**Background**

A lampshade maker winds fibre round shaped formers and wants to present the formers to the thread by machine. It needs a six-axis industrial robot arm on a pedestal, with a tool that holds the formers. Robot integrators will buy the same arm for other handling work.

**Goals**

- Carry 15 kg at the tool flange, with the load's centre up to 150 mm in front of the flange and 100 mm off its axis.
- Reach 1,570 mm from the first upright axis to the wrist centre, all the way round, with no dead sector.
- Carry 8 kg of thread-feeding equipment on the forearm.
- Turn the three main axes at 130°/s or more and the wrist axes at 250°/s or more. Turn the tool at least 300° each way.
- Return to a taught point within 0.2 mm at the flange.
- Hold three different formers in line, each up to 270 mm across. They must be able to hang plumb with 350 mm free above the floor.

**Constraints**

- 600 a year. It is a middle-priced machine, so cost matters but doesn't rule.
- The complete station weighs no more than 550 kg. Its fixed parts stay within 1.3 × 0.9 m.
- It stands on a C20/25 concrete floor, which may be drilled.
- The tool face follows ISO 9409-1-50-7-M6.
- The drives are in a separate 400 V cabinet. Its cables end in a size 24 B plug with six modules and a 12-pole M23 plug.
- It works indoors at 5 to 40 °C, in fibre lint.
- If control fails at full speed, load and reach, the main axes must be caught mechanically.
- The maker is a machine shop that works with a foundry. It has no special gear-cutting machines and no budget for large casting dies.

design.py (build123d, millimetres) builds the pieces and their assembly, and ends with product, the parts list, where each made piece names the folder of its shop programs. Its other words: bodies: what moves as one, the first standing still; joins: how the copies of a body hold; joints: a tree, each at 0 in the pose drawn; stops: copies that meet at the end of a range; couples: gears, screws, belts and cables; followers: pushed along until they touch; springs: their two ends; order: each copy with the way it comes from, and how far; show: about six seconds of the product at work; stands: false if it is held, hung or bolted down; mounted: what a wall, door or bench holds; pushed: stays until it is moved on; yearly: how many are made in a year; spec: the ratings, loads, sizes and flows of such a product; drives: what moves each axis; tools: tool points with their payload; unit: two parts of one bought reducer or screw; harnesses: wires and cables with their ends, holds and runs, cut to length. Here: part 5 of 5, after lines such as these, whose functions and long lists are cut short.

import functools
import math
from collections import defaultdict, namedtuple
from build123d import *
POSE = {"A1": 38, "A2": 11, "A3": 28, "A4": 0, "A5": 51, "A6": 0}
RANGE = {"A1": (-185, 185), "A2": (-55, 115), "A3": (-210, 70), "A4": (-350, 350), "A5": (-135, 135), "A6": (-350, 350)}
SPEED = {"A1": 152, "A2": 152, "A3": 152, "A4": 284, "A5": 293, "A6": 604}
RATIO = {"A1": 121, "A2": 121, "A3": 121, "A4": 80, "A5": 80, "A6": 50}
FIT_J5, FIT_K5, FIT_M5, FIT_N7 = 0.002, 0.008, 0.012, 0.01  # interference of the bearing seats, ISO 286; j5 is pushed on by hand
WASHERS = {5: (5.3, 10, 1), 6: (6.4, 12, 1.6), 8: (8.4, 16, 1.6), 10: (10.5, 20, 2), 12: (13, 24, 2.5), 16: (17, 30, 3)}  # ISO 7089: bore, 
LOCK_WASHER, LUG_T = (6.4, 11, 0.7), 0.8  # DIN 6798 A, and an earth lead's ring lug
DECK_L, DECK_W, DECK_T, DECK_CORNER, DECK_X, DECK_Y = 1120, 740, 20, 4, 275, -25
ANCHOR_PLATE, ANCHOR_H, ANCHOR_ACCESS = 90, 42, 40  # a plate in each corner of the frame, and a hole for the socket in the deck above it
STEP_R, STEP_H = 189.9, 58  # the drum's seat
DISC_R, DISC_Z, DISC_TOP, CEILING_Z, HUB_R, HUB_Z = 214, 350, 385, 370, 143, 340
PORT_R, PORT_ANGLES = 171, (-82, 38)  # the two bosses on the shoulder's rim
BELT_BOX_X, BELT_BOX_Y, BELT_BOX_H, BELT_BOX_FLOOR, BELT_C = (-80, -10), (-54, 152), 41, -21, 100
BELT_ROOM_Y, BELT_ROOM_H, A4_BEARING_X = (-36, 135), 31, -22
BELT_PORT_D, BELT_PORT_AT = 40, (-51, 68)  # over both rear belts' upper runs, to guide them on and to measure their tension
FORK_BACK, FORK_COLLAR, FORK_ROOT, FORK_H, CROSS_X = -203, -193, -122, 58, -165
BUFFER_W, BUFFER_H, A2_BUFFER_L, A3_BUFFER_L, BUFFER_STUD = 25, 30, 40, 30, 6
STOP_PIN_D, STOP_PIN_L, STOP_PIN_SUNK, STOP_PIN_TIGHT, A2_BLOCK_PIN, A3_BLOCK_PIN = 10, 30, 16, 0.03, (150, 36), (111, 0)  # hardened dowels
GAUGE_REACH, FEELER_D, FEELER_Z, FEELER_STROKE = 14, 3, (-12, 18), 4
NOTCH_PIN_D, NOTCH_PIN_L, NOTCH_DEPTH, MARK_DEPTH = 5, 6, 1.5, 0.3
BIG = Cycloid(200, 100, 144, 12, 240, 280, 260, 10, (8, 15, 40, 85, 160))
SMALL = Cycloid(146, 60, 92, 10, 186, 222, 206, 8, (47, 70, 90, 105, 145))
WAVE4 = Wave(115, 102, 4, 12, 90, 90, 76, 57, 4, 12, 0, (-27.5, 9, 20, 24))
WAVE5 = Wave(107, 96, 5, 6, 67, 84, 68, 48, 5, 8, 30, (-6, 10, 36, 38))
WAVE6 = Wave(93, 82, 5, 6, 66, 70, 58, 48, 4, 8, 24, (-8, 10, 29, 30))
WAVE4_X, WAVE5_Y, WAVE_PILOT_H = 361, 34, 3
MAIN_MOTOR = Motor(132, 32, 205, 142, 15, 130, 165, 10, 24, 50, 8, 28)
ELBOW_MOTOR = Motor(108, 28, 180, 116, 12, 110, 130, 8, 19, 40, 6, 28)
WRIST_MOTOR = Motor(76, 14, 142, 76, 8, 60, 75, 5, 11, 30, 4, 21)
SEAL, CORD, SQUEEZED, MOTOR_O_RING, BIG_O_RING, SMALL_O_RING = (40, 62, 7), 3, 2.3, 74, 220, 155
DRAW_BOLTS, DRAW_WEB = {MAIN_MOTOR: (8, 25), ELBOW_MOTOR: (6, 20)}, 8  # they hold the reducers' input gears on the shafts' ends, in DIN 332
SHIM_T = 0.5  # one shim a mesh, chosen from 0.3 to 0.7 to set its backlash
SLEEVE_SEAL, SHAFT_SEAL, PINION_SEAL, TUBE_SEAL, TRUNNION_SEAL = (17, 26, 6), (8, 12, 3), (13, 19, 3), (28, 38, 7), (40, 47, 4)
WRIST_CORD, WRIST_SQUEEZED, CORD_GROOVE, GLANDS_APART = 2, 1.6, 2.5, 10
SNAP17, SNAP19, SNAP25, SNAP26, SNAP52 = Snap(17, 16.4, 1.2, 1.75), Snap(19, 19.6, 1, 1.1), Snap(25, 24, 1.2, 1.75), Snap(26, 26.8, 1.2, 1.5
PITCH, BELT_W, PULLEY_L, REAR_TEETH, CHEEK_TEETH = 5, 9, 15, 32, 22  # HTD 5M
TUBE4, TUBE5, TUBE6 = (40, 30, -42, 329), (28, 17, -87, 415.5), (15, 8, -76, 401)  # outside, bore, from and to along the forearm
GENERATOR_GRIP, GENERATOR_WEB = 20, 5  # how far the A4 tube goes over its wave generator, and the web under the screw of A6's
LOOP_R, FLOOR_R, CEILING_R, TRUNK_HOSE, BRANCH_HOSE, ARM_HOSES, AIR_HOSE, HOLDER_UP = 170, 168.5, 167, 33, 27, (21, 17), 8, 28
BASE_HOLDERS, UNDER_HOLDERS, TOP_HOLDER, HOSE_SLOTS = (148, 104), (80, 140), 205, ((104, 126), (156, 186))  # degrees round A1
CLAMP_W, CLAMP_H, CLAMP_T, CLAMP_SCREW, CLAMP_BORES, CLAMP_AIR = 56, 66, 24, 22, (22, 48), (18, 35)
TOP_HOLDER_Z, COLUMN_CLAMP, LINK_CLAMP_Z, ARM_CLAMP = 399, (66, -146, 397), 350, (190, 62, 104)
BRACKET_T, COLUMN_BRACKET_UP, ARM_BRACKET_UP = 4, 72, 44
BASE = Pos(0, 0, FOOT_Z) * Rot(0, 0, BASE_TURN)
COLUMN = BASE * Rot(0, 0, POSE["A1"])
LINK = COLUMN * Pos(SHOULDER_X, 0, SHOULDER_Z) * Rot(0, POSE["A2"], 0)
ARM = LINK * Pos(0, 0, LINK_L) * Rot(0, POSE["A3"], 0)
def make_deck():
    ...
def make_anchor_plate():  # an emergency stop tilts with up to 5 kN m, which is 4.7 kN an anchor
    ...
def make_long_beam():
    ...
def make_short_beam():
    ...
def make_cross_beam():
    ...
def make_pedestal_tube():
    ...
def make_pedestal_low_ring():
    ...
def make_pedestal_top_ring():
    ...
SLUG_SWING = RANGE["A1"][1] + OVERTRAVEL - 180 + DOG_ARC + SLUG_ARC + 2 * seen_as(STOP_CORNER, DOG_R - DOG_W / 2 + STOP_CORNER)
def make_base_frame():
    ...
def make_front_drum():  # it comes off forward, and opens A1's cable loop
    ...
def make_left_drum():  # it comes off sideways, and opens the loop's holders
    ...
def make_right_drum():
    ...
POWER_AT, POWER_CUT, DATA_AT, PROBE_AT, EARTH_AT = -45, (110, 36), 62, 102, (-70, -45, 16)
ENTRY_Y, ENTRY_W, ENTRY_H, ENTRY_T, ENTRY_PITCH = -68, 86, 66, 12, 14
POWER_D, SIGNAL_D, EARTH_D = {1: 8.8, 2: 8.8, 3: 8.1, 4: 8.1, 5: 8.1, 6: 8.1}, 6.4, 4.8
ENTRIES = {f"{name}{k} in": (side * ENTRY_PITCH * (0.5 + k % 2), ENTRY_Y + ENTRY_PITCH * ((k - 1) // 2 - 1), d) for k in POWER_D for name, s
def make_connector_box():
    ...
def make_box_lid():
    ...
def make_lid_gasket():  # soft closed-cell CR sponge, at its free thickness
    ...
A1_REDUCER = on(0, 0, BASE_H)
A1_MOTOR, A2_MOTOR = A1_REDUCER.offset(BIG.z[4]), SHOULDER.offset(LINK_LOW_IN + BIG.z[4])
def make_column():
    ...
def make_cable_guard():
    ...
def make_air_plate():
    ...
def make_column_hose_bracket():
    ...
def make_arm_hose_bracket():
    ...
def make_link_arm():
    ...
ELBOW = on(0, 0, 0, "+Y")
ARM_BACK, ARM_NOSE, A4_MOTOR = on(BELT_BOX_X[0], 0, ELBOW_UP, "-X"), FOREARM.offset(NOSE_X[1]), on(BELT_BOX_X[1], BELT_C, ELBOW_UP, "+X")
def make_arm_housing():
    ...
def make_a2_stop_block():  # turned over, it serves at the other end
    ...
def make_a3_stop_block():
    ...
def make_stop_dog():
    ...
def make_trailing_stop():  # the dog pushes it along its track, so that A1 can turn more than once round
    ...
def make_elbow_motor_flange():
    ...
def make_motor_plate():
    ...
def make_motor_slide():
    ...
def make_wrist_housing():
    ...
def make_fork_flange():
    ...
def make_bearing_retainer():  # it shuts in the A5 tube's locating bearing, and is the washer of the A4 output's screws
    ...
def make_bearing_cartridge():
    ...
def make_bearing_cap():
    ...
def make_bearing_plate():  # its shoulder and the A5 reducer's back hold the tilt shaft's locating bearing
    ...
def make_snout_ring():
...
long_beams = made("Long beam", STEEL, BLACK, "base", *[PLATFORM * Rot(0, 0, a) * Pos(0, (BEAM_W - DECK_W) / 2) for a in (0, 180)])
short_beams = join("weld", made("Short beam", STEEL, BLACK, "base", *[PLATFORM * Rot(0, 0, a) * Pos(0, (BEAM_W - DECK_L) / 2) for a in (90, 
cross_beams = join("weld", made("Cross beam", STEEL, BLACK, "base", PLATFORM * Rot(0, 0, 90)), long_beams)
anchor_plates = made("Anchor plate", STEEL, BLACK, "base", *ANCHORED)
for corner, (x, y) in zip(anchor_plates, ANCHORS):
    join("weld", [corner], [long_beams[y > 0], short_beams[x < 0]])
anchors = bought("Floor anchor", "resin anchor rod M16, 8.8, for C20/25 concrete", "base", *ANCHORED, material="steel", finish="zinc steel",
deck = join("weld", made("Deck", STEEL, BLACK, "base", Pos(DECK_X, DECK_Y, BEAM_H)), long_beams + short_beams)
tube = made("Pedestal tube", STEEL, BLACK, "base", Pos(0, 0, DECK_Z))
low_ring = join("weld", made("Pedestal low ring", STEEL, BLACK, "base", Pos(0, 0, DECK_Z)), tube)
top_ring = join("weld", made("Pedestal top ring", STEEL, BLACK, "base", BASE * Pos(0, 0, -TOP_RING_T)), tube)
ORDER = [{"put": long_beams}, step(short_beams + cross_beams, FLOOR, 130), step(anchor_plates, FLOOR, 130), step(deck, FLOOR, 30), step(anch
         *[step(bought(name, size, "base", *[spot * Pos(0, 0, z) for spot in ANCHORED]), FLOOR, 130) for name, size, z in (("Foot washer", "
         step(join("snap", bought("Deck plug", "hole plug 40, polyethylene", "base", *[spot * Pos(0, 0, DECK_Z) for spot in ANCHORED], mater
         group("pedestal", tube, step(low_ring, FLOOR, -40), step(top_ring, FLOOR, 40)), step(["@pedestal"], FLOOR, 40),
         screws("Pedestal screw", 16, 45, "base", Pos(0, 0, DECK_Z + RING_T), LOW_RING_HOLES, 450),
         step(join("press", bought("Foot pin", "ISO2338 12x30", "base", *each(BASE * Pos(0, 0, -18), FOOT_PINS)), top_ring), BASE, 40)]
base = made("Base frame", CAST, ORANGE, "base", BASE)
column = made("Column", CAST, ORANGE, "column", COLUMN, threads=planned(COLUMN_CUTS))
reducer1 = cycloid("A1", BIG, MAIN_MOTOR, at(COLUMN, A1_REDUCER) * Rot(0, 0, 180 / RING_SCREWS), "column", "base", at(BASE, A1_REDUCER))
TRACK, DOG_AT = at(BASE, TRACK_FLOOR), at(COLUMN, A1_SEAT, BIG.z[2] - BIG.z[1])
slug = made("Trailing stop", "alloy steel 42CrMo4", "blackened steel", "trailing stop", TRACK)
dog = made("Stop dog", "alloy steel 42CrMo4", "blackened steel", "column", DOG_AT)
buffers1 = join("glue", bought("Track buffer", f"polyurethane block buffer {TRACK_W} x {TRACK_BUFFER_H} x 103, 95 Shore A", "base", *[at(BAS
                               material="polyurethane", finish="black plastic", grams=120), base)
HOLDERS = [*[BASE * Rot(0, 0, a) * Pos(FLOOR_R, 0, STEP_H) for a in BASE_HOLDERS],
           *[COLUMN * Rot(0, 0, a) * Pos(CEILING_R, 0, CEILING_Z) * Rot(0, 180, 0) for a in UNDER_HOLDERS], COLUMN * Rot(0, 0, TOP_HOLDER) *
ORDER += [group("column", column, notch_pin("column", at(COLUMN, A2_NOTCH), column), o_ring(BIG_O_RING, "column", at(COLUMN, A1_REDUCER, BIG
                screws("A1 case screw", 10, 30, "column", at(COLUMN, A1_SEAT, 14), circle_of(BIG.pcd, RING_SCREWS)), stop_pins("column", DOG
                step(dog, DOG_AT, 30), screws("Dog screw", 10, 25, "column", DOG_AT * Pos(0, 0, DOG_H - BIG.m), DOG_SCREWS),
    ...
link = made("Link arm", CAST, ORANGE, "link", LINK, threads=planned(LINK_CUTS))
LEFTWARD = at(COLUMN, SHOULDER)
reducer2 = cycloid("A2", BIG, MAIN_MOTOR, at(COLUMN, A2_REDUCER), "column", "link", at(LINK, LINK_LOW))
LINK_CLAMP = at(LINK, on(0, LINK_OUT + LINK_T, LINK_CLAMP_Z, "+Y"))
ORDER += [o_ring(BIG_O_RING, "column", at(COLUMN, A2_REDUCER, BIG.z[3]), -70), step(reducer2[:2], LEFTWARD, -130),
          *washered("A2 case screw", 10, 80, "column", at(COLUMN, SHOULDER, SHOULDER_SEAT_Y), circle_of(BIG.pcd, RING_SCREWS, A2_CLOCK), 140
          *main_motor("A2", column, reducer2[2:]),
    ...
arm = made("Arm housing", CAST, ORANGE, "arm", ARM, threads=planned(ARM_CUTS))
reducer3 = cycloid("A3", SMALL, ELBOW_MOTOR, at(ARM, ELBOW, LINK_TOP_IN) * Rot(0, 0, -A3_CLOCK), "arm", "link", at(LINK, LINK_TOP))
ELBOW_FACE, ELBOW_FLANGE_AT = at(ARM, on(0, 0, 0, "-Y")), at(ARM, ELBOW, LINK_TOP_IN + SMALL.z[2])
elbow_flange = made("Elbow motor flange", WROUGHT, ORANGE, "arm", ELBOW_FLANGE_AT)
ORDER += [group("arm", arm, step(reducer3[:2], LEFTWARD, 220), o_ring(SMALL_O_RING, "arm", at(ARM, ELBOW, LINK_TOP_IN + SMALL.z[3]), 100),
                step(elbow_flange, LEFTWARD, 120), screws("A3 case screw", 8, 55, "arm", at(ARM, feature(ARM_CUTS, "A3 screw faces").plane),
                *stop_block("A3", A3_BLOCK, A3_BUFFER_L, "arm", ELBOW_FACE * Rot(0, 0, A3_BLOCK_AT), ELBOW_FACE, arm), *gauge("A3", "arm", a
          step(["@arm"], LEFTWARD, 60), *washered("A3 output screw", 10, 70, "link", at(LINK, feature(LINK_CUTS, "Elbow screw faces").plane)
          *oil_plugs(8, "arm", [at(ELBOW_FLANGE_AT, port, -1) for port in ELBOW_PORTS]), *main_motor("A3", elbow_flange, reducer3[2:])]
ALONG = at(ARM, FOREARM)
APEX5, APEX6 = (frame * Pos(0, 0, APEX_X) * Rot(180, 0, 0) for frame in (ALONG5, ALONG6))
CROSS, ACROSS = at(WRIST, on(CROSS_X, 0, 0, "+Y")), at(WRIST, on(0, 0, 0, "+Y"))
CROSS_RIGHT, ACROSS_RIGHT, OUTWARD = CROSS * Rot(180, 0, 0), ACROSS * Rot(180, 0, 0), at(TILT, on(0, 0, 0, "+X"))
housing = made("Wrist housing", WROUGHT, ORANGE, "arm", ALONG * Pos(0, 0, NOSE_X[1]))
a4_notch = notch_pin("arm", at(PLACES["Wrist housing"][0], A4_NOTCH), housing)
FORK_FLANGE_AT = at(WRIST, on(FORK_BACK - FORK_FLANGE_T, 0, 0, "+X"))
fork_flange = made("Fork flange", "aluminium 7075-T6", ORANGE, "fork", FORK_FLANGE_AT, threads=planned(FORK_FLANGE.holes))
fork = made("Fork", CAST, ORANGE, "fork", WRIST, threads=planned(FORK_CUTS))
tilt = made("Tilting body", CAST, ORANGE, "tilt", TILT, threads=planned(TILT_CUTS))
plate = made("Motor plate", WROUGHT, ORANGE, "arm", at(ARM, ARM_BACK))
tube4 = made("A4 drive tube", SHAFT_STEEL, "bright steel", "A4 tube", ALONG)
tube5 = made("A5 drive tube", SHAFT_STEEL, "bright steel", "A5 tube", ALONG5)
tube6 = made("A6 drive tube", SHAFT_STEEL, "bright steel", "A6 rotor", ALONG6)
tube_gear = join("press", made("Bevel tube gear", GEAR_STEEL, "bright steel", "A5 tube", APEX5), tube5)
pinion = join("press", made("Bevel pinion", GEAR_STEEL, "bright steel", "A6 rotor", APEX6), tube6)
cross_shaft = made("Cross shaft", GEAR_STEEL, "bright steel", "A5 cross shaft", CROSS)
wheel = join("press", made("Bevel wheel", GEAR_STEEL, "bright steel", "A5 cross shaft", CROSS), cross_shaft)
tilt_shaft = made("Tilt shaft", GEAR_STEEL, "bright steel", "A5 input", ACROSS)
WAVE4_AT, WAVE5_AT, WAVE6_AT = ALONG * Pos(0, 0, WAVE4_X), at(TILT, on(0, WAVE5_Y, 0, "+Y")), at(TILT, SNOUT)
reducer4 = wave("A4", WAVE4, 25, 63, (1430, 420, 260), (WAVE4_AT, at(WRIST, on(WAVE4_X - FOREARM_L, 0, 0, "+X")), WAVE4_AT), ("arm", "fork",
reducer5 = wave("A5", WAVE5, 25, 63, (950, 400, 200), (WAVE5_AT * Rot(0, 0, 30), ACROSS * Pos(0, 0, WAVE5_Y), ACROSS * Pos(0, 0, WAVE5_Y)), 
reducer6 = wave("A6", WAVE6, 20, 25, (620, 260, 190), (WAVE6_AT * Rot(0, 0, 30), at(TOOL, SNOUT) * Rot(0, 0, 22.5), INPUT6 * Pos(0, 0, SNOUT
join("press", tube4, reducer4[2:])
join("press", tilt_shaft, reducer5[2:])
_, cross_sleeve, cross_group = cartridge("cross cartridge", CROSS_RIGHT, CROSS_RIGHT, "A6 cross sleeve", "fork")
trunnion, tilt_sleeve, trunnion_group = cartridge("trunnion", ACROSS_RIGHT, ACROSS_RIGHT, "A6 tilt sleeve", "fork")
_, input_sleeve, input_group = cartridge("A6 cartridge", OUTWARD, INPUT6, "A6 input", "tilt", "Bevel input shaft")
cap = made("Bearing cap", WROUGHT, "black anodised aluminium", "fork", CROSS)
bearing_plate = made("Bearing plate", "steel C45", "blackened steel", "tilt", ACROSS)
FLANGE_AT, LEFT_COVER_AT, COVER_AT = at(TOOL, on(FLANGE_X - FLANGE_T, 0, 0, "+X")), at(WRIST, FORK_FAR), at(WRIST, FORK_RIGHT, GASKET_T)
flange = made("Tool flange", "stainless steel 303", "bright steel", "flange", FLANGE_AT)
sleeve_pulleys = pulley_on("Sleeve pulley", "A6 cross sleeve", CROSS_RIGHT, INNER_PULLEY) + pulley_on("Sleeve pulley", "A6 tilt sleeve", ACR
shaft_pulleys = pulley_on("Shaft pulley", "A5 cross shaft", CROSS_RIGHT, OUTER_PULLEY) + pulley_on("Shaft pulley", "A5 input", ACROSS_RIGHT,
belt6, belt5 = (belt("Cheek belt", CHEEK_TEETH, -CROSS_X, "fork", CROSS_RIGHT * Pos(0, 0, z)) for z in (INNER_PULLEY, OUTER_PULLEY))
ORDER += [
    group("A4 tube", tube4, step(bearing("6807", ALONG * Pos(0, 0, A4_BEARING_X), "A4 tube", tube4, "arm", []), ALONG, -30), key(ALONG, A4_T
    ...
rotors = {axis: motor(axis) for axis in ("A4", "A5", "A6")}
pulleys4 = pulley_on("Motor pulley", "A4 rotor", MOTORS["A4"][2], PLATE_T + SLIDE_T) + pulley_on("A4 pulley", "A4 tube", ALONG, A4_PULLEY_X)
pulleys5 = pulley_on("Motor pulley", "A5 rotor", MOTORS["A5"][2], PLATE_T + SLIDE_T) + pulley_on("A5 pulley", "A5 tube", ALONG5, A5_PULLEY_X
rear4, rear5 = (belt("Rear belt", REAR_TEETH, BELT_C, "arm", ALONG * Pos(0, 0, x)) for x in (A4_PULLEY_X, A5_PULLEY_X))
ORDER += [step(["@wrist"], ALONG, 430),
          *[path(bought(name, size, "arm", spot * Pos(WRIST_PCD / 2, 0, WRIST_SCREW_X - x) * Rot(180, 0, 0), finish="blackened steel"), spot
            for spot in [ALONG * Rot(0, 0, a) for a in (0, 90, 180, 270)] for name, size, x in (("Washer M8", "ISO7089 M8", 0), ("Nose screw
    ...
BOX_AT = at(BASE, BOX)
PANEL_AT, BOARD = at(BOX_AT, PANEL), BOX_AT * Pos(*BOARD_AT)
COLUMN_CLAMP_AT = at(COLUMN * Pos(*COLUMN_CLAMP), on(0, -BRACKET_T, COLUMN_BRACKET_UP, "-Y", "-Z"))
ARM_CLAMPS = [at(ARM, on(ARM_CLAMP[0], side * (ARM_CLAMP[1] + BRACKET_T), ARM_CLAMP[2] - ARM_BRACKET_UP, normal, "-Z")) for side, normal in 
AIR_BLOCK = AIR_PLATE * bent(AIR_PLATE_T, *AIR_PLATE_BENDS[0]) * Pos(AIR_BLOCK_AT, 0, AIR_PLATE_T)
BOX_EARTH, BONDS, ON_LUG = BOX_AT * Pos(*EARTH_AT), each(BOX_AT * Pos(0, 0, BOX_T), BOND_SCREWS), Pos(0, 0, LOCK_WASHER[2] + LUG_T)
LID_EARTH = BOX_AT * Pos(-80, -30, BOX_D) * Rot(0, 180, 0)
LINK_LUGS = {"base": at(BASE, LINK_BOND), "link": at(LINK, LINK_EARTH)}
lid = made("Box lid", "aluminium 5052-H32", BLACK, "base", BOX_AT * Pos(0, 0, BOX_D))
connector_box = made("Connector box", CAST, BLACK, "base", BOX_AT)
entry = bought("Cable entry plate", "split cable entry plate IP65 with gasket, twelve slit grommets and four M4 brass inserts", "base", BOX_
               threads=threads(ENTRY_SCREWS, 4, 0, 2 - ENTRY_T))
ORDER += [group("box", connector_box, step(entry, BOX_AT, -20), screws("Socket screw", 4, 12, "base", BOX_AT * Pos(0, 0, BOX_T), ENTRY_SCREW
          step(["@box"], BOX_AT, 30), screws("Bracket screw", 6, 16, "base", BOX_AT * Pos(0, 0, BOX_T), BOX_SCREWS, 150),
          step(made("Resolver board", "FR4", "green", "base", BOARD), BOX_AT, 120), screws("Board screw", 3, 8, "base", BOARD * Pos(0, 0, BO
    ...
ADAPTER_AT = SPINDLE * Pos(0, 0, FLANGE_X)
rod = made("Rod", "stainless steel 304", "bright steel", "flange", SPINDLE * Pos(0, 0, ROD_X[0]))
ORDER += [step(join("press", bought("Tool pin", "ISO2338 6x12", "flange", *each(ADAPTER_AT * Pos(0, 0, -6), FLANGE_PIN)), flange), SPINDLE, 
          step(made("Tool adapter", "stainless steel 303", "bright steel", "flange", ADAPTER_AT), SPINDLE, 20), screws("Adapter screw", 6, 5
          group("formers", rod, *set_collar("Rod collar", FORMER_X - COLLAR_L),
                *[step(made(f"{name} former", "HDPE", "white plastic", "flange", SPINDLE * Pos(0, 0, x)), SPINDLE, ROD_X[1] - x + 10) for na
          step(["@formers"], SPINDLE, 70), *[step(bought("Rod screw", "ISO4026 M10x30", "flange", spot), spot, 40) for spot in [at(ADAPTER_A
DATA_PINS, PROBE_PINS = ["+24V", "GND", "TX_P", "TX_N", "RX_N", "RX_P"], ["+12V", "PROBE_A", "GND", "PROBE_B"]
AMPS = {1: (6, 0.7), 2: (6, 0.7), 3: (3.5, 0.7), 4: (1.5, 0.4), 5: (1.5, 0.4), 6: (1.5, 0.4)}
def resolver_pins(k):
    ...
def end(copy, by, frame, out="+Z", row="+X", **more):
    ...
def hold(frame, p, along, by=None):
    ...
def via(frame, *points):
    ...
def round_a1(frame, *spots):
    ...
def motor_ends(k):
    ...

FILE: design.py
def motor_cables(k):
    phase, brake = AMPS[k]
    power = [(f"U{k}", "brown", phase), (f"V{k}", "black", phase), ("PE", "green-yellow", 0), (f"BRAKE{k}", "red", brake), (f"BRAKE{k}_0V", "blue", brake), (f"W{k}", "grey", phase), ("SCREEN", "clear", 0)]
    signal = zip(resolver_pins(k), ("white", "brown", "green", "yellow", "grey", "pink", "red", "blue", "clear"), [0.05] * 8 + [0])
    return [{"kind": f"{size} screened robot cable with drain wire", "d": d, "from": f"{a}{k}", "to": f"{b}{k}", "cores": [[net, str(pin), str(pin), colour, amps] for pin, (net, colour, amps) in enumerate(cores, 1)]}
            for (size, d), a, b, cores in ((("6x1.0" if k < 3 else "6x0.75", POWER_D[k]), "module", "motor", power), (("4x2x0.14 twisted pairs,", SIGNAL_D), "channel", "resolver", signal))]


def leads(nets, colours, a, b):
    return [[net, f"{a}.{pin}", f"{b}.{pin}", f"AWG24 {colour}", 0.5] for pin, (net, colour) in enumerate(zip(nets, colours), 1)]


CLAMPS = {"column": ("Hose clamp-1", COLUMN_CLAMP_AT), "link": ("Link hose clamp-1", LINK_CLAMP), "right": ("Hose clamp-2", ARM_CLAMPS[0]), "left": ("Hose clamp-3", ARM_CLAMPS[1])}
LOOP_Z = (STEP_H + HOLDER_UP, CEILING_Z - HOLDER_UP)


def hose_holds(name, k):
    """The inner hose, k = 0, carries the power cables of A3 to A6, and the outer one their resolver cables."""
    holds = {f"{name} {spot}": hold(frame, (0, 0, CLAMP_BORES[1 - k if spot == "link" else k]), "+Y", copy) for spot, (copy, frame) in CLAMPS.items()}
    return {**holds, f"{name} fan": hold(ARM, (ARM_CLAMP[0] - 30, ARM_CLAMP[1] + BRACKET_T + CLAMP_BORES[k], ARM_CLAMP[2] - ARM_BRACKET_UP), "+X")}


def hose(name, k, lengths):  # the ties that bundle the hoses between their clamps are left off
    out = CLAMP_BORES[k] - CLAMP_BORES[0]
    return {"via": ["hoses", lengths[0], *via(COLUMN, (-60, -158 - out, 440)), f"{name} column", lengths[1], *via(COLUMN, (215, -160 - out, 520)), *via(LINK, (0, -144 - out, 20)),
                    f"{name} link", lengths[2], *via(LINK, (-30, -150 - out, 570)), *via(ARM, (40, -132 - out, 40)), f"{name} right", lengths[3], *via(ARM, (268 + out, 0, 58)),
                    f"{name} left", lengths[4], f"{name} fan"], "cover": "sleeve"}


HARNESSES = [
    {"name": "Robot", "after": "Link hose clamp-1",
     "ends": {**{name: plug for k in AMPS for name, plug in motor_ends(k).items()}, "data": {"board": "Resolver board-1", "ref": "J7"}, "probe": {"board": "Resolver board-1", "ref": "J8"},
              "data socket": end("Data socket-1", "solder", PANEL_AT * Pos(DATA_AT, 0, -10), "-Z", pitch=2.5), "probe socket": end("Probe socket-1", "solder", PANEL_AT * Pos(PROBE_AT, 0, -10), "-Z", pitch=2.5),
              "frame": end("Motor socket-1", "ferrule", PANEL_AT * Pos(POWER_AT - 50, 0, -14), "-Z"), "frame 2": end("Motor socket-1", "ferrule", PANEL_AT * Pos(POWER_AT + 50, -10, -14), "-Z"),
              **{name: end(copy, "ring M6", spot * Pos(0, 0, LOCK_WASHER[2]), out, "+Z") for name, copy, spot, out in
                 (("earth", "Earth screw-1", BOX_EARTH, "-Y"), ("base earth", "Base earth screw-1", BONDS[0], "+X"), ("lid bond", "Base earth screw-2", BONDS[1], "-X"), ("lid earth", "Lid earth stud-1", LID_EARTH, "-Y"),
                  ("link bond", "Link earth screw-1", LINK_LUGS["base"], "+Y"), ("link earth", "Link earth screw-2", LINK_LUGS["link"], "-Y"))}},
     "holds": {**{name: hold(BOX_AT, (x, y, -ENTRY_T / 2), "-Z", entry[0]) for name, (x, y, _) in ENTRIES.items()}, "duct": hold(BASE, (-170, 50, 88), (0.643, 0.766, 0)),
               "earth column": hold(COLUMN_CLAMP_AT, (-CLAMP_AIR[0], 0, CLAMP_AIR[1]), "+Y", "Hose clamp-1"),
               **{name: hold(HOLDERS[k], (0, 0, HOLDER_UP), "+Y", f"Hose holder {copy}") for k, (name, copy) in enumerate((("foot", "33-2"), ("floor", "33-3"), ("ceiling", "33-1"), ("rear", "27-1"), ("top", "27-2")))},
               "branch": hold(COLUMN * Rot(0, 0, UNDER_HOLDERS[0] + 11), (CEILING_R, 0, LOOP_Z[1]), "+Y"), "hoses": hold(HOLDERS[4], (0, 30, HOLDER_UP), "+Y"), **hose_holds("power", 0), **hose_holds("signal", 1)},
     "runs": [*[[f"module{k}", length, f"module{k} in"] for k, length in zip(AMPS, (130, 140, 130, 145, 135, 155))],
              *[[f"channel{k}", length, *via(BOX_AT, (13 * (k - 4.5), -18, 95)), f"channel{k} in"] for k, length in zip(AMPS, (235, 230, 220, 210, 220, 225))],
              {"via": ["data", 65, "data socket"], "cover": "twisted"}, ["probe", 70, "probe socket"], ["frame", 225, *via(BOX_AT, (-30, -112, 40)), "earth"],
              ["frame 2", 175, *via(BOX_AT, (30, 0, 25)), "base earth"], ["lid bond", 240, *via(BOX_AT, (-95, -110, 40), (-60, -110, 85)), "lid earth"],
              *[[name, length, "duct"] for name, length in zip(ENTRIES, (111, 85, 101, 92, 111, 86, 101, 92, 114, 89, 104, 96))], ["duct", 48, "foot"],
              ["link bond", 100, "duct"], {"via": ["hoses", 260, *via(COLUMN, (-60, -171, 475)), "earth column", 350, *via(COLUMN, (190, -150, 570)), "link earth"], "cover": "sleeve"},
              {"via": ["foot", 129, "floor", 1090, *round_a1(BASE, *[(angle, LOOP_Z[0]) for angle in (75, 40, 0)], (-29, 122), (-41, 214), (-29, 306), *[(angle, LOOP_Z[1]) for angle in (0, 40, 80)]), "ceiling"],
               "cover": "spiral"},  # a greased polyamide coil stiffens the loop and takes the wear
              {"via": ["ceiling", 32, "branch", 142, "rear", 214, *round_a1(COLUMN, (172, 381)), "top", 30, "hoses"], "cover": "braid"},
              ["branch", 365, *via(COLUMN, (-66, 152, 395), (-112, 156, 485), (-142, 118, 560)), "motor1"], ["branch", 405, *via(COLUMN, (-72, 162, 395), (-120, 166, 495), (-145, 120, 595)), "resolver1"],
              ["branch", 450, *via(COLUMN, (-60, 160, 400), (0, 190, 480), (120, 222, 565)), "motor2"], ["branch", 450, *via(COLUMN, (-58, 170, 400), (0, 205, 480), (120, 255, 565)), "resolver2"],
              hose("power", 0, (242, 695, 620, 268, 30)), hose("signal", 1, (260, 695, 635, 340, 30)),
              ["power fan", 220, *via(ARM, (125, 145, -6)), "motor3"], ["signal fan", 225, *via(ARM, (130, 180, -6)), "resolver3"],
              ["power fan", 325, *via(ARM, (50, 125, 68), (-6, 150, 100)), "motor4"], ["signal fan", 265, *via(ARM, (55, 170, 80), (0, 178, 130)), "resolver4"],
              ["power fan", 320, *via(ARM, (0, 104, 92)), "motor5"], ["signal fan", 315, *via(ARM, (0, 118, 88)), "resolver5"],
              ["power fan", 355, *via(ARM, (0, 80, 98), (-100, 40, 98)), "motor6"], ["signal fan", 345, *via(ARM, (0, 92, 100), (-95, 55, 104)), "resolver6"]],
     "wires": [*leads(DATA_PINS, ("red", "blue", "white", "brown", "green", "yellow"), "data", "data socket"), *leads(PROBE_PINS, ("brown", "white", "blue", "black"), "probe", "probe socket"),
               *[["PE", f"{a}.1", f"{b}.1", "2.5 mm2 green-yellow"] for a, b in (("frame", "earth"), ("frame 2", "base earth"), ("lid bond", "lid earth"))],
               ["PE", "link bond.1", "link earth.1", "4 mm2 flex green-yellow"]],
     "cables": [cable for k in AMPS for cable in motor_cables(k)]},
    # A spare line for tools, which the winding tool doesn't use. The shop's air hose and the plugs in the manifold's other fittings are left out
    {"name": "Air", "after": "@guard",
     "ends": {"manifold": end("Air manifold-1", "fitting", AIR_BLOCK * Pos(*AIR_OUTLET)), "tool": {"by": "open", "body": "arm", "at": point(ARM, ARM_CLAMP[0] + 60, -103, 40), "out": way(ARM, "-X")}},
     "holds": {spot: hold(frame, (CLAMP_AIR[0], 0, CLAMP_AIR[1]), "+Y", copy) for spot, (copy, frame) in list(CLAMPS.items())[:3]},
     "runs": [["manifold", 400, *via(COLUMN, (-190, -110, 545), (-60, -185, 480)), "column", 750, *via(COLUMN, (235, -178, 505)), *via(LINK, (20, -161, 20)),
               "link", 550, *via(LINK, (-4, -167, 555)), *via(ARM, (50, -149, 20)), "right", 60, "tool"]],
     "cables": [{"kind": "grey PU hose 8x6", "d": AIR_HOSE, "from": "manifold", "to": "tool"}]}]


def copies(name, piece):
    return [place * piece for place in PLACES[name]]


if __name__ == "__main__":
    assembly = Compound(children=[
        *copies("Long beam", make_long_beam()),  # Long beam
        *copies("Short beam", make_short_beam()),  # Short beam
        *copies("Cross beam", make_cross_beam()),  # Cross beam
        *copies("Deck", make_deck()),  # Deck
        *copies("Anchor plate", make_anchor_plate()),  # Anchor plate
        *copies("Floor anchor", make_dowel(16, ANCHOR_H)),  # Floor anchor
        *copies("Anchor nut", make_anchor_nut()),  # Anchor nut
        *copies("Deck plug", make_hole_plug(ANCHOR_ACCESS, DECK_T)),  # Deck plug
        *copies("Pedestal tube", make_pedestal_tube()),  # Pedestal tube
        *copies("Pedestal low ring", make_pedestal_low_ring()),  # Pedestal low ring
        *copies("Pedestal top ring", make_pedestal_top_ring()),  # Pedestal top ring
        *copies("Pedestal screw", make_cap_screw(16, 45)),  # Pedestal screw
        *copies("Foot pin", make_dowel(12, 30)),  # Foot pin
        *copies("Base frame", make_base_frame()),  # Base frame
        *copies("Column", make_column()),  # Column
        *copies("A1 reducer case", make_cycloid_case(BIG)),  # A1 reducer case
        *copies("A1 reducer output", make_cycloid_output(BIG, True)),  # A1 reducer output
        *copies("A1 reducer input gear", make_cycloid_input(BIG, MAIN_MOTOR)),  # A1 reducer input gear
        *copies("Trailing stop", make_trailing_stop()),  # Trailing stop
        *copies("Track buffer", make_track_buffer()),  # Track buffer
        *copies("Drain plug", make_drain_plug()),  # Drain plug
        *copies("O-ring 220", make_o_ring(BIG_O_RING)),  # O-ring 220
        *copies("A1 case screw", make_cap_screw(10, 30)),  # A1 case screw
        *copies("Stop dog", make_stop_dog()),  # Stop dog
        *copies("Dog screw", make_cap_screw(10, 25)),  # Dog screw
        *copies("Hose holder 33", make_hose_holder(TRUNK_HOSE)),  # Hose holder 33
        *copies("Holder screw", make_cap_screw(5, 12)),  # Holder screw
        *copies("Hose holder 27", make_hose_holder(BRANCH_HOSE)),  # Hose holder 27
        *copies("Left drum", make_left_drum()),  # Left drum
        *copies("Right drum", make_right_drum()),  # Right drum
        *copies("Drum screw", make_button_screw()),  # Drum screw
        *copies("Washer M12", make_ring(*WASHERS[12])),  # Washer M12
        *copies("Washer M10", make_ring(*WASHERS[10])),  # Washer M10
        *copies("Washer M8", make_ring(*WASHERS[8])),  # Washer M8
        *copies("Washer M6", make_ring(*WASHERS[6])),  # Washer M6
        *copies("Washer M5", make_ring(*WASHERS[5])),  # Washer M5
        *copies("Output screw", make_cap_screw(12, 50)),  # Output screw
        *copies("A1 output screw", make_cap_screw(12, 70)),  # A1 output screw
        *copies("Foot washer", make_ring(*WASHERS[16])),  # Foot washer
        *copies("Foot bolt", make_hexagon_bolt(16, 50, 24, 10)),  # Foot bolt
        *copies("Lip seal", make_lip_seal(SEAL)),  # Lip seal
        *copies("O-ring 74", make_o_ring(MOTOR_O_RING)),  # O-ring 74
        *copies("A1 motor stator", make_motor_case(MAIN_MOTOR)),  # A1 motor stator
        *copies("A1 motor rotor", make_motor_rotor(MAIN_MOTOR)),  # A1 motor rotor
        *copies("Main motor screw", make_cap_screw(10, 30)),  # Main motor screw
        *copies("Draw bolt M8", make_cap_screw(*DRAW_BOLTS[MAIN_MOTOR])),  # Draw bolt M8
        *copies("Draw bolt M6", make_cap_screw(*DRAW_BOLTS[ELBOW_MOTOR])),  # Draw bolt M6
        *copies("Sealing washer M8", make_ring(8.1, 14, 1)),  # Sealing washer M8
        *copies("Sealing washer M6", make_ring(6.1, 10, 1)),  # Sealing washer M6
        *copies("Oil plug M10", make_oil_plug(10)),  # Oil plug M10
        *copies("Gauge cartridge", make_gauge_cartridge()),  # Gauge cartridge
        *copies("Feeler pin", make_feeler_pin()),  # Feeler pin
        *copies("Feeler collar", make_feeler_collar()),  # Feeler collar
        *copies("Feeler spring", make_feeler_spring()),  # Feeler spring
        *copies("Feeler bush", make_ring(*GAUGE_BUSH)),  # Feeler bush
        *copies("Gauge cap", make_gauge_cap()),  # Gauge cap
        *copies("Notch pin", make_notch_pin()),  # Notch pin
        *copies("Notch post", make_notch_post()),  # Notch post
        *copies("Link arm", make_link_arm()),  # Link arm
        *copies("A2 reducer case", make_cycloid_case(BIG)),  # A2 reducer case
        *copies("A2 reducer output", make_cycloid_output(BIG)),  # A2 reducer output
        *copies("A2 reducer input gear", make_cycloid_input(BIG, MAIN_MOTOR)),  # A2 reducer input gear
        *copies("A2 case screw", make_cap_screw(10, 80)),  # A2 case screw
        *copies("A2 motor stator", make_motor_case(MAIN_MOTOR)),  # A2 motor stator
        *copies("A2 motor rotor", make_motor_rotor(MAIN_MOTOR)),  # A2 motor rotor
        *copies("A2 stop block", make_a2_stop_block()),  # A2 stop block
        *copies("A3 stop block", make_a3_stop_block()),  # A3 stop block
        *copies("Stop buffer", make_buffer(A2_BUFFER_L)),  # Stop buffer
        *copies("Short stop buffer", make_buffer(A3_BUFFER_L)),  # Short stop buffer
        *copies("Stop pin", make_dowel(STOP_PIN_D + FIT_M5, STOP_PIN_L)),  # Stop pin
        *copies("Stop block screw", make_cap_screw(10, 50)),  # Stop block screw
        *copies("Hose clamp", make_hose_clamp(ARM_HOSES)),  # Hose clamp
        *copies("Link hose clamp", make_hose_clamp(ARM_HOSES[::-1])),  # Link hose clamp
        *copies("Link clamp screw", make_cap_screw(6, 20)),  # Link clamp screw
        *copies("Arm housing", make_arm_housing()),  # Arm housing
        *copies("A3 reducer case", make_cycloid_case(SMALL)),  # A3 reducer case
        *copies("A3 reducer output", make_cycloid_output(SMALL)),  # A3 reducer output
        *copies("A3 reducer input gear", make_cycloid_input(SMALL, ELBOW_MOTOR)),  # A3 reducer input gear
        *copies("Elbow motor flange", make_elbow_motor_flange()),  # Elbow motor flange
        *copies("O-ring 155", make_o_ring(SMALL_O_RING)),  # O-ring 155
        *copies("A3 case screw", make_cap_screw(8, 55)),  # A3 case screw
        *copies("A3 output screw", make_cap_screw(10, 70)),  # A3 output screw
        *copies("Oil plug M8", make_oil_plug(8)),  # Oil plug M8
        *copies("A3 motor stator", make_motor_case(ELBOW_MOTOR)),  # A3 motor stator
        *copies("A3 motor rotor", make_motor_rotor(ELBOW_MOTOR)),  # A3 motor rotor
        *copies("Elbow motor screw", make_cap_screw(8, 25)),  # Elbow motor screw
        *copies("Wrist housing", make_wrist_housing()),  # Wrist housing
        *copies("Fork flange", make_fork_flange()),  # Fork flange
        *copies("Bearing retainer", make_bearing_retainer()),  # Bearing retainer
        *copies("A4 output screw", make_cap_screw(4, 20)),  # A4 output screw
        *copies("Fork", make_fork()),  # Fork
        *copies("Tilting body", make_tilting_body()),  # Tilting body
        *copies("Motor plate", make_motor_plate()),  # Motor plate
        *copies("A4 drive tube", make_a4_drive_tube()),  # A4 drive tube
        *copies("A5 drive tube", make_a5_drive_tube()),  # A5 drive tube
        *copies("A6 drive tube", make_a6_drive_tube()),  # A6 drive tube
        *copies("Bevel tube gear", make_bevel_tube_gear()),  # Bevel tube gear
        *copies("Bevel pinion", make_bevel_pinion()),  # Bevel pinion
        *copies("Cross shaft", make_cross_shaft()),  # Cross shaft
        *copies("Bevel wheel", make_bevel_wheel()),  # Bevel wheel
        *copies("Tilt shaft", make_tilt_shaft()),  # Tilt shaft
        *copies("A4 reducer housing", make_wave_housing(WAVE4)),  # A4 reducer housing
        *copies("A4 reducer output", make_wave_output(WAVE4)),  # A4 reducer output
        *copies("A4 wave generator", make_wave_generator(WAVE4, TUBE4[3] - GENERATOR_GRIP - WAVE4_X, TUBE4[1])),  # A4 wave generator
        *copies("A5 reducer housing", make_wave_housing(WAVE5)),  # A5 reducer housing
        *copies("A5 reducer output", make_wave_output(WAVE5)),  # A5 reducer output
        *copies("A5 wave generator", make_wave_generator(WAVE5, WAVE5.z[0], 10 - FIT_N7)),  # A5 wave generator
        *copies("A6 reducer housing", make_wave_housing(WAVE6)),  # A6 reducer housing
        *copies("A6 reducer output", make_wave_output(WAVE6)),  # A6 reducer output
        *copies("A6 wave generator", make_a6_wave_generator()),  # A6 wave generator
        *copies("Bearing cartridge", make_bearing_cartridge()),  # Bearing cartridge
        *copies("Bevel sleeve", make_bevel_sleeve()),  # Bevel sleeve
        *copies("Bevel input shaft", make_bevel_input_shaft()),  # Bevel input shaft
        *copies("Generator screw", make_cap_screw(5, 16)),  # Generator screw
        *copies("Bearing 6903 inner ring", make_inner_ring("6903")),  # Bearing 6903 inner ring
        *copies("Bearing 6903 outer ring", make_outer_ring("6903")),  # Bearing 6903 outer ring
        *copies("Parallel key", make_key()),  # Parallel key
        *copies("Bearing cap", make_bearing_cap()),  # Bearing cap
        *copies("Bearing plate", make_bearing_plate()),  # Bearing plate
        *copies("Bearing 6900 inner ring", make_inner_ring("6900")),  # Bearing 6900 inner ring
        *copies("Bearing 6900 outer ring", make_outer_ring("6900")),  # Bearing 6900 outer ring
        *copies("Sleeve seal", make_lip_seal(SLEEVE_SEAL)),  # Sleeve seal
        *copies("Shaft seal", make_lip_seal(SHAFT_SEAL)),  # Shaft seal
        *copies("Pinion seal", make_lip_seal(PINION_SEAL)),  # Pinion seal
        *copies("Tube seal", make_lip_seal((SEAL_LAND, *TUBE_SEAL[1:]))),  # Tube seal
        *copies("Trunnion seal", make_lip_seal(TRUNNION_SEAL)),  # Trunnion seal

        *copies("Snap ring 17", make_snap_ring(SNAP17)),  # Snap ring 17
        *copies("Snap ring 19", make_snap_ring(SNAP19)),  # Snap ring 19
        *copies("Snap ring 25", make_snap_ring(SNAP25)),  # Snap ring 25
        *copies("Snap ring 26", make_snap_ring(SNAP26)),  # Snap ring 26
        *copies("Snap ring 52", make_snap_ring(SNAP52)),  # Snap ring 52
        *copies("O-ring 26", make_o_ring(26, WRIST_CORD)),  # O-ring 26
        *copies("O-ring 36", make_o_ring(36, WRIST_CORD)),  # O-ring 36
        *copies("O-ring 45", make_o_ring(45, WRIST_CORD)),  # O-ring 45
        *copies("O-ring 58", make_o_ring(58, WRIST_CORD)),  # O-ring 58
        *copies("O-ring 62", make_o_ring(62, WRIST_CORD)),  # O-ring 62
        *copies("O-ring 63", make_o_ring(63, WRIST_CORD)),  # O-ring 63
        *copies("O-ring 65", make_o_ring(65, WRIST_CORD)),  # O-ring 65
        *copies("O-ring 72", make_o_ring(72, WRIST_CORD)),  # O-ring 72
        *copies("Shim 17", make_ring(17.1, 24, SHIM_T)),  # Shim 17
        *copies("Shim 12", make_ring(12.1, 18, SHIM_T)),  # Shim 12
        *copies("Tool flange", make_tool_flange()),  # Tool flange
        *copies("Sleeve pulley", make_sleeve_pulley()),  # Sleeve pulley
        *copies("Shaft pulley", make_shaft_pulley()),  # Shaft pulley
        *copies("Cheek belt", make_belt(CHEEK_TEETH, -CROSS_X)),  # Cheek belt
        *copies("Bearing 6800 inner ring", make_inner_ring("6800")),  # Bearing 6800 inner ring
        *copies("Bearing 6800 outer ring", make_outer_ring("6800")),  # Bearing 6800 outer ring
        *copies("Bearing 6805 inner ring", make_inner_ring("6805")),  # Bearing 6805 inner ring
        *copies("Bearing 6805 outer ring", make_outer_ring("6805")),  # Bearing 6805 outer ring
        *copies("Bearing 6001 inner ring", make_inner_ring("6001")),  # Bearing 6001 inner ring
        *copies("Bearing 6001 outer ring", make_outer_ring("6001")),  # Bearing 6001 outer ring
        *copies("Bearing 6808 inner ring", make_inner_ring("6808")),  # Bearing 6808 inner ring
        *copies("Bearing 6808 outer ring", make_outer_ring("6808")),  # Bearing 6808 outer ring
        *copies("Cartridge screw", make_cap_screw(4, 12)),  # Cartridge screw
        *copies("Snout ring", make_snout_ring()),  # Snout ring
        *copies("Snout screw", make_cap_screw(5, 25)),  # Snout screw
        *copies("Flange screw", make_cap_screw(4, 12)),  # Flange screw
        *copies("Wrist screw", make_cap_screw(4, 16)),  # Wrist screw
        *copies("Fork screw", make_cap_screw(6, 20)),  # Fork screw
        *copies("Circlip", make_circlip()),  # Circlip
        *copies("A5 buffer", make_a5_buffer()),  # A5 buffer
        *copies("A5 case screw", make_cap_screw(5, 20)),  # A5 case screw
        *copies("Dowel", make_dowel(5, 16)),  # Dowel
        *copies("Left cheek cover", make_left_cheek_cover()),  # Left cheek cover
        *copies("A5 output screw", make_cap_screw(5, 16)),  # A5 output screw
        *copies("Needle bearing cup", make_needle_bearing_cup()),  # Needle bearing cup
        *copies("Needle bearing needles", make_needle_bearing_needles()),  # Needle bearing needles
        *copies("Idler eccentric", make_idler_eccentric()),  # Idler eccentric
        *copies("Idler pulley", make_idler_pulley()),  # Idler pulley
        *copies("Bearing 6803 inner ring", make_inner_ring("6803")),  # Bearing 6803 inner ring
        *copies("Bearing 6803 outer ring", make_outer_ring("6803")),  # Bearing 6803 outer ring
        *copies("Idler spacer 6", make_ring(5.3, 15, 6)),  # Idler spacer 6
        *copies("Idler screw 25", make_cap_screw(5, 25)),  # Idler screw 25
        *copies("Pulley screw 4", make_set_screw(4, 4)),  # Pulley screw 4
        *copies("Pulley screw 8", make_set_screw(4, 8)),  # Pulley screw 8
        *copies("Idler spacer 22", make_ring(5.3, 15, 22)),  # Idler spacer 22
        *copies("Idler screw 40", make_cap_screw(5, 40)),  # Idler screw 40
        *copies("Cheek gasket", make_cheek_gasket()),  # Cheek gasket
        *copies("Belt cover", make_belt_cover()),  # Belt cover
        *copies("A4 motor stator", make_motor_case(WRIST_MOTOR)),  # A4 motor stator
        *copies("A4 motor rotor", make_motor_rotor(WRIST_MOTOR)),  # A4 motor rotor
        *copies("A5 motor stator", make_motor_case(WRIST_MOTOR)),  # A5 motor stator
        *copies("A5 motor rotor", make_motor_rotor(WRIST_MOTOR)),  # A5 motor rotor
        *copies("A6 motor stator", make_motor_case(WRIST_MOTOR)),  # A6 motor stator
        *copies("A6 motor rotor", make_splined_rotor(WRIST_MOTOR)),  # A6 motor rotor
        *copies("Motor pulley", make_motor_pulley()),  # Motor pulley
        *copies("A4 pulley", make_a4_pulley()),  # A4 pulley
        *copies("Shaft circlip", make_shaft_clip_ring()),  # Shaft circlip
        *copies("A5 pulley", make_a5_pulley()),  # A5 pulley
        *copies("Rear belt", make_belt(REAR_TEETH, BELT_C)),  # Rear belt
        *copies("Nose screw", make_cap_screw(8, 60)),  # Nose screw
        *copies("Bearing 6807 inner ring", make_inner_ring("6807")),  # Bearing 6807 inner ring
        *copies("Bearing 6807 outer ring", make_outer_ring("6807")),  # Bearing 6807 outer ring
        *copies("Wrist motor screw", make_cap_screw(5, 16)),  # Wrist motor screw
        *copies("Plate screw", make_cap_screw(5, 16)),  # Plate screw
        *copies("Hole plug", make_hole_plug(32, BELT_BOX_Y[1] - BELT_ROOM_Y[1])),  # Hole plug
        *copies("Belt port plug", make_hole_plug(BELT_PORT_D, BELT_BOX_H - BELT_ROOM_H)),  # Belt port plug
        *copies("Motor slide", make_motor_slide()),  # Motor slide
        *copies("Slide screw", make_cap_screw(5, 16)),  # Slide screw
        *copies("Slide motor screw", make_cap_screw(5, 14)),  # Slide motor screw
        *copies("Wave washer", make_wave_washer()),  # Wave washer
        *copies("Pad stud", make_set_screw(8, 30)),  # Pad stud
        *copies("Connector box", make_connector_box()),  # Connector box
        *copies("Cable entry plate", make_cable_entry()),  # Cable entry plate
        *copies("Bracket screw", make_cap_screw(6, 16)),  # Bracket screw
        *copies("Resolver board", make_resolver_board()),  # Resolver board
        *copies("Board screw", make_cap_screw(3, 8)),  # Board screw
        *copies("Earth lock washer", make_ring(*LOCK_WASHER)),  # Earth lock washer
        *copies("Earth screw", make_cap_screw(6, 10)),  # Earth screw
        *copies("Base earth screw", make_cap_screw(6, 20)),  # Base earth screw
        *copies("Link earth screw", make_cap_screw(6, 12)),  # Link earth screw
        *copies("Lid earth stud", make_ring(0, 6, 12)),  # Lid earth stud
        *copies("Motor socket", make_power_socket()),  # Motor socket
        *copies("Socket screw", make_cap_screw(4, 12)),  # Socket screw
        *copies("Data socket", make_round_socket(20)),  # Data socket
        *copies("Probe socket", make_round_socket(16)),  # Probe socket
        *copies("Column hose bracket", make_column_hose_bracket()),  # Column hose bracket
        *copies("Clamp screw with thread lock", make_cap_screw(6, 12)),  # Clamp screw with thread lock
        *copies("Arm hose bracket", make_arm_hose_bracket()),  # Arm hose bracket
        *copies("Cable guard", make_cable_guard()),  # Cable guard
        *copies("Air plate", make_air_plate()),  # Air plate
        *copies("Air plate screw", make_cap_screw(6, 20)),  # Air plate screw
        *copies("Lock nut", make_nut()),  # Lock nut
        *copies("Air manifold", make_air_block()),  # Air manifold
        *copies("Front drum", make_front_drum()),  # Front drum
        *copies("Lid gasket", make_lid_gasket()),  # Lid gasket
        *copies("Box lid", make_box_lid()),  # Box lid
        *copies("Lid screw", make_cap_screw(5, 12)),  # Lid screw
        *copies("Rod", make_rod()),  # Rod
        *copies("Tool pin", make_dowel(6, 12)),  # Tool pin
        *copies("Tool adapter", make_tool_adapter()),  # Tool adapter
        *copies("Adapter screw", make_cap_screw(6, 50)),  # Adapter screw
        *copies("Rod collar", make_rod_collar()),  # Rod collar
        *copies("Collar screw", make_set_screw(6, 8)),  # Collar screw
        *copies("Upper former", make_upper_former()),  # Upper former
        *copies("Middle former", make_middle_former()),  # Middle former
        *copies("Lower former", make_lower_former()),  # Lower former
        *copies("Rod sleeve", make_rod_sleeve()),  # Rod sleeve
        *copies("Rod screw", make_set_screw(10, 30)),  # Rod screw
    ])


def hinge(name, parent, body, frame, **more):
    return {"name": name, "type": "hinge", "on": parent, "moves": body, "at": point(frame), "axis": way(frame), **more}


def axis(name, parent, body, frame):
    return hinge(name, parent, body, frame, range=[end - POSE[name] for end in RANGE[name]])


def shaft(body, parent, frame):
    return hinge(body, parent, body, frame)


def feeler_end(f):
    """A4's feeler ends in its notch and A2's on the boss beside it; the others stand clear, and end on their collars."""
    gap, tip = GAUGE_REACH + FEELER_Z[0], FEELER_D / 2
    if f.name == "A4 feeler":
        return round(gap + NOTCH_DEPTH - (math.sqrt(2) - 1) * tip, 2), f.pin + a4_notch["put"]
    if f.name == "A2 feeler":
        return round(gap - (PORT_R + tip) * (1 / math.sin(math.radians(POSE["A2"] - PORT_ANGLES[0])) - 1), 2), f.pin + column
    return FEELER_STROKE, f.collar + f.cartridge


def drive(name, rated, peak, **more):
    return {"joint": name, "by": [f"{name} motor stator-1", f"{name} motor rotor-1"], "rated": rated, "peak": peak, "speed": SPEED[name], "brake": True, **more}


product = {
    "name": "Six-axis industrial robot arm, 15 kg, on a pedestal",
    "yearly": 600,
    "pieces": PIECES,
    "bodies": dict(BODIES),
    "joins": JOINS,
    # The axes' ranges are the controller's; the buffers of A1, A2, A3 and A5 stand one or two degrees beyond them.
    # The A5 tube, the A6 rotor and the A6 tilt sleeve are counted from the body that carries the gear they mesh with. Their bearings sit in the
    # fork flange and the motor plate, in the motor and the A5 tube, and in the fork's trunnion
    "joints": [axis("A1", "base", "column", at(COLUMN, A1_REDUCER)), axis("A2", "column", "link", LEFTWARD), axis("A3", "link", "arm", at(ARM, ELBOW)),
               axis("A4", "arm", "fork", WAVE4_AT), axis("A5", "fork", "tilt", ACROSS), axis("A6", "tilt", "flange", FLANGE_AT),
               hinge("trailing stop", "base", "trailing stop", TRACK, range=[-SLUG_SWING, SLUG_SWING]),
               shaft("A1 rotor", "column", at(COLUMN, A1_MOTOR)), shaft("A2 rotor", "column", at(COLUMN, A2_MOTOR)), shaft("A3 rotor", "arm", ELBOW_FLANGE_AT),
               shaft("A4 tube", "arm", ALONG), shaft("A4 rotor", "arm", at(ARM, A4_MOTOR)),
               shaft("A5 input", "fork", ACROSS), shaft("A5 cross shaft", "fork", CROSS), shaft("A5 tube", "fork", FORK_FLANGE_AT), shaft("A5 rotor", "arm", MOTORS["A5"][2]),
               shaft("A6 input", "tilt", OUTWARD), shaft("A6 tilt sleeve", "tilt", ACROSS_RIGHT), shaft("A6 cross sleeve", "fork", CROSS_RIGHT), shaft("A6 rotor", "fork", APEX6),
               *[shaft(name, "fork", place) for name, place in zip(("A6 idler", "A5 idler"), PLACES["Idler eccentric"])],
               *[{"name": f.name, "type": "slide", "on": f.on, "moves": f.name, "at": point(f.place), "axis": way(f.place, "-Z"), "range": [0, feeler_end(f)[0]]} for f in FEELERS]],
    "springs": [{"copy": f.spring[0], "from": [f.on, point(f.place, 0, 0, GAUGE_WELL)], "to": [f.name, point(f.place, 0, 0, FEELER_COLLAR_Z)]} for f in FEELERS],
    # Each ratio is that of its axis alone. The one-to-one share that A4 adds to the A5 motor and A5 to the A6 motor is left out
    "couples": [{"follows": "A1 rotor", "drive": "A1", "ratio": -RATIO["A1"], "between": [reducer1[2], reducer1[1]], "unit": True},
                {"follows": "A2 rotor", "drive": "A2", "ratio": RATIO["A2"], "between": [reducer2[2], reducer2[1]], "unit": True},
                {"follows": "A3 rotor", "drive": "A3", "ratio": -RATIO["A3"], "between": [reducer3[2], reducer3[1]], "unit": True},
                {"follows": "A4 tube", "drive": "A4", "ratio": -RATIO["A4"], "between": [reducer4[2], reducer4[1]], "unit": True},
                {"follows": "A4 rotor", "drive": "A4 tube", "between": pulleys4, "belt": rear4[0]},
                {"follows": "A5 input", "drive": "A5", "ratio": RATIO["A5"] + 1, "between": [reducer5[2], reducer5[0]], "unit": True},
                {"follows": "A5 cross shaft", "drive": "A5 input", "between": shaft_pulleys, "belt": belt5[0]},
                {"follows": "A5 tube", "drive": "A5 cross shaft", "ratio": 1, "between": tube_gear + wheel},
                {"follows": "A5 rotor", "drive": "A5 tube", "between": pulleys5, "belt": rear5[0]},
                {"follows": "A6 input", "drive": "A6", "ratio": -RATIO["A6"], "between": [reducer6[2], reducer6[1]], "unit": True},
                {"follows": "A6 tilt sleeve", "drive": "A6 input", "ratio": -1, "between": tilt_sleeve + input_sleeve},
                {"follows": "A6 cross sleeve", "drive": "A6 tilt sleeve", "between": sleeve_pulleys, "belt": belt6[0]},
                {"follows": "A6 rotor", "drive": "A6 cross sleeve", "ratio": -1, "between": pinion + cross_sleeve},
                {"follows": "A6 idler", "drive": "A6 tilt sleeve", "between": ["Idler pulley-1", sleeve_pulleys[1]], "belt": belt6[0]},
                {"follows": "A5 idler", "drive": "A5 input", "between": ["Idler pulley-2", shaft_pulleys[1]], "belt": belt5[0]}],
    "followers": [{"joint": "trailing stop", "between": slug + dog, "pushed": True}],
    "stops": [{"joint": "trailing stop", "at": end * SLUG_SWING, "between": slug + [buffer]} for end, buffer in zip((-1, 1), buffers1)]
             + [{"joint": f.name, "at": stroke, "between": pair} for f in FEELERS for stroke, pair in ((0, f.collar + f.bush), feeler_end(f))],
    # The A6 motor turns with A5 as well as with A4
    "drives": [drive("A1", 1050, 2600), drive("A2", 1050, 2600), drive("A3", 480, 1200), drive("A4", 63, 137), drive("A5", 63, 137, **{"with": "A4"}), drive("A6", 25, 56, **{"with": "A4"})],
    "tools": [{"on": "Tool flange-1", "at": point(ADAPTER_AT), "payload_kg": 15}],
    "harnesses": HARNESSES,
    "order": ORDER,
    "show": [{"move": {"A2": 8, "A3": -32, "A5": -45, "A6": 90}, "seconds": 1.5}, {"move": {"A1": 55, "A2": 20, "A3": -30, "A4": 60, "A5": -20, "A6": 340}, "seconds": 2},
             {"move": {"A1": -35, "A2": -10, "A3": -15, "A4": -60, "A5": -85, "A6": -200}, "seconds": 2}, {"move": dict.fromkeys(POSE, 0), "seconds": 1.5}],
    # Its weight is enough for slow winding; the four floor anchors take the full payload, reach and speed.
    "stands": False,
    "mounted": anchor_plates + anchors,
    "spec": {"grams": 487000, "mates": [["Tool flange-1", "PCD 50"]]},
}
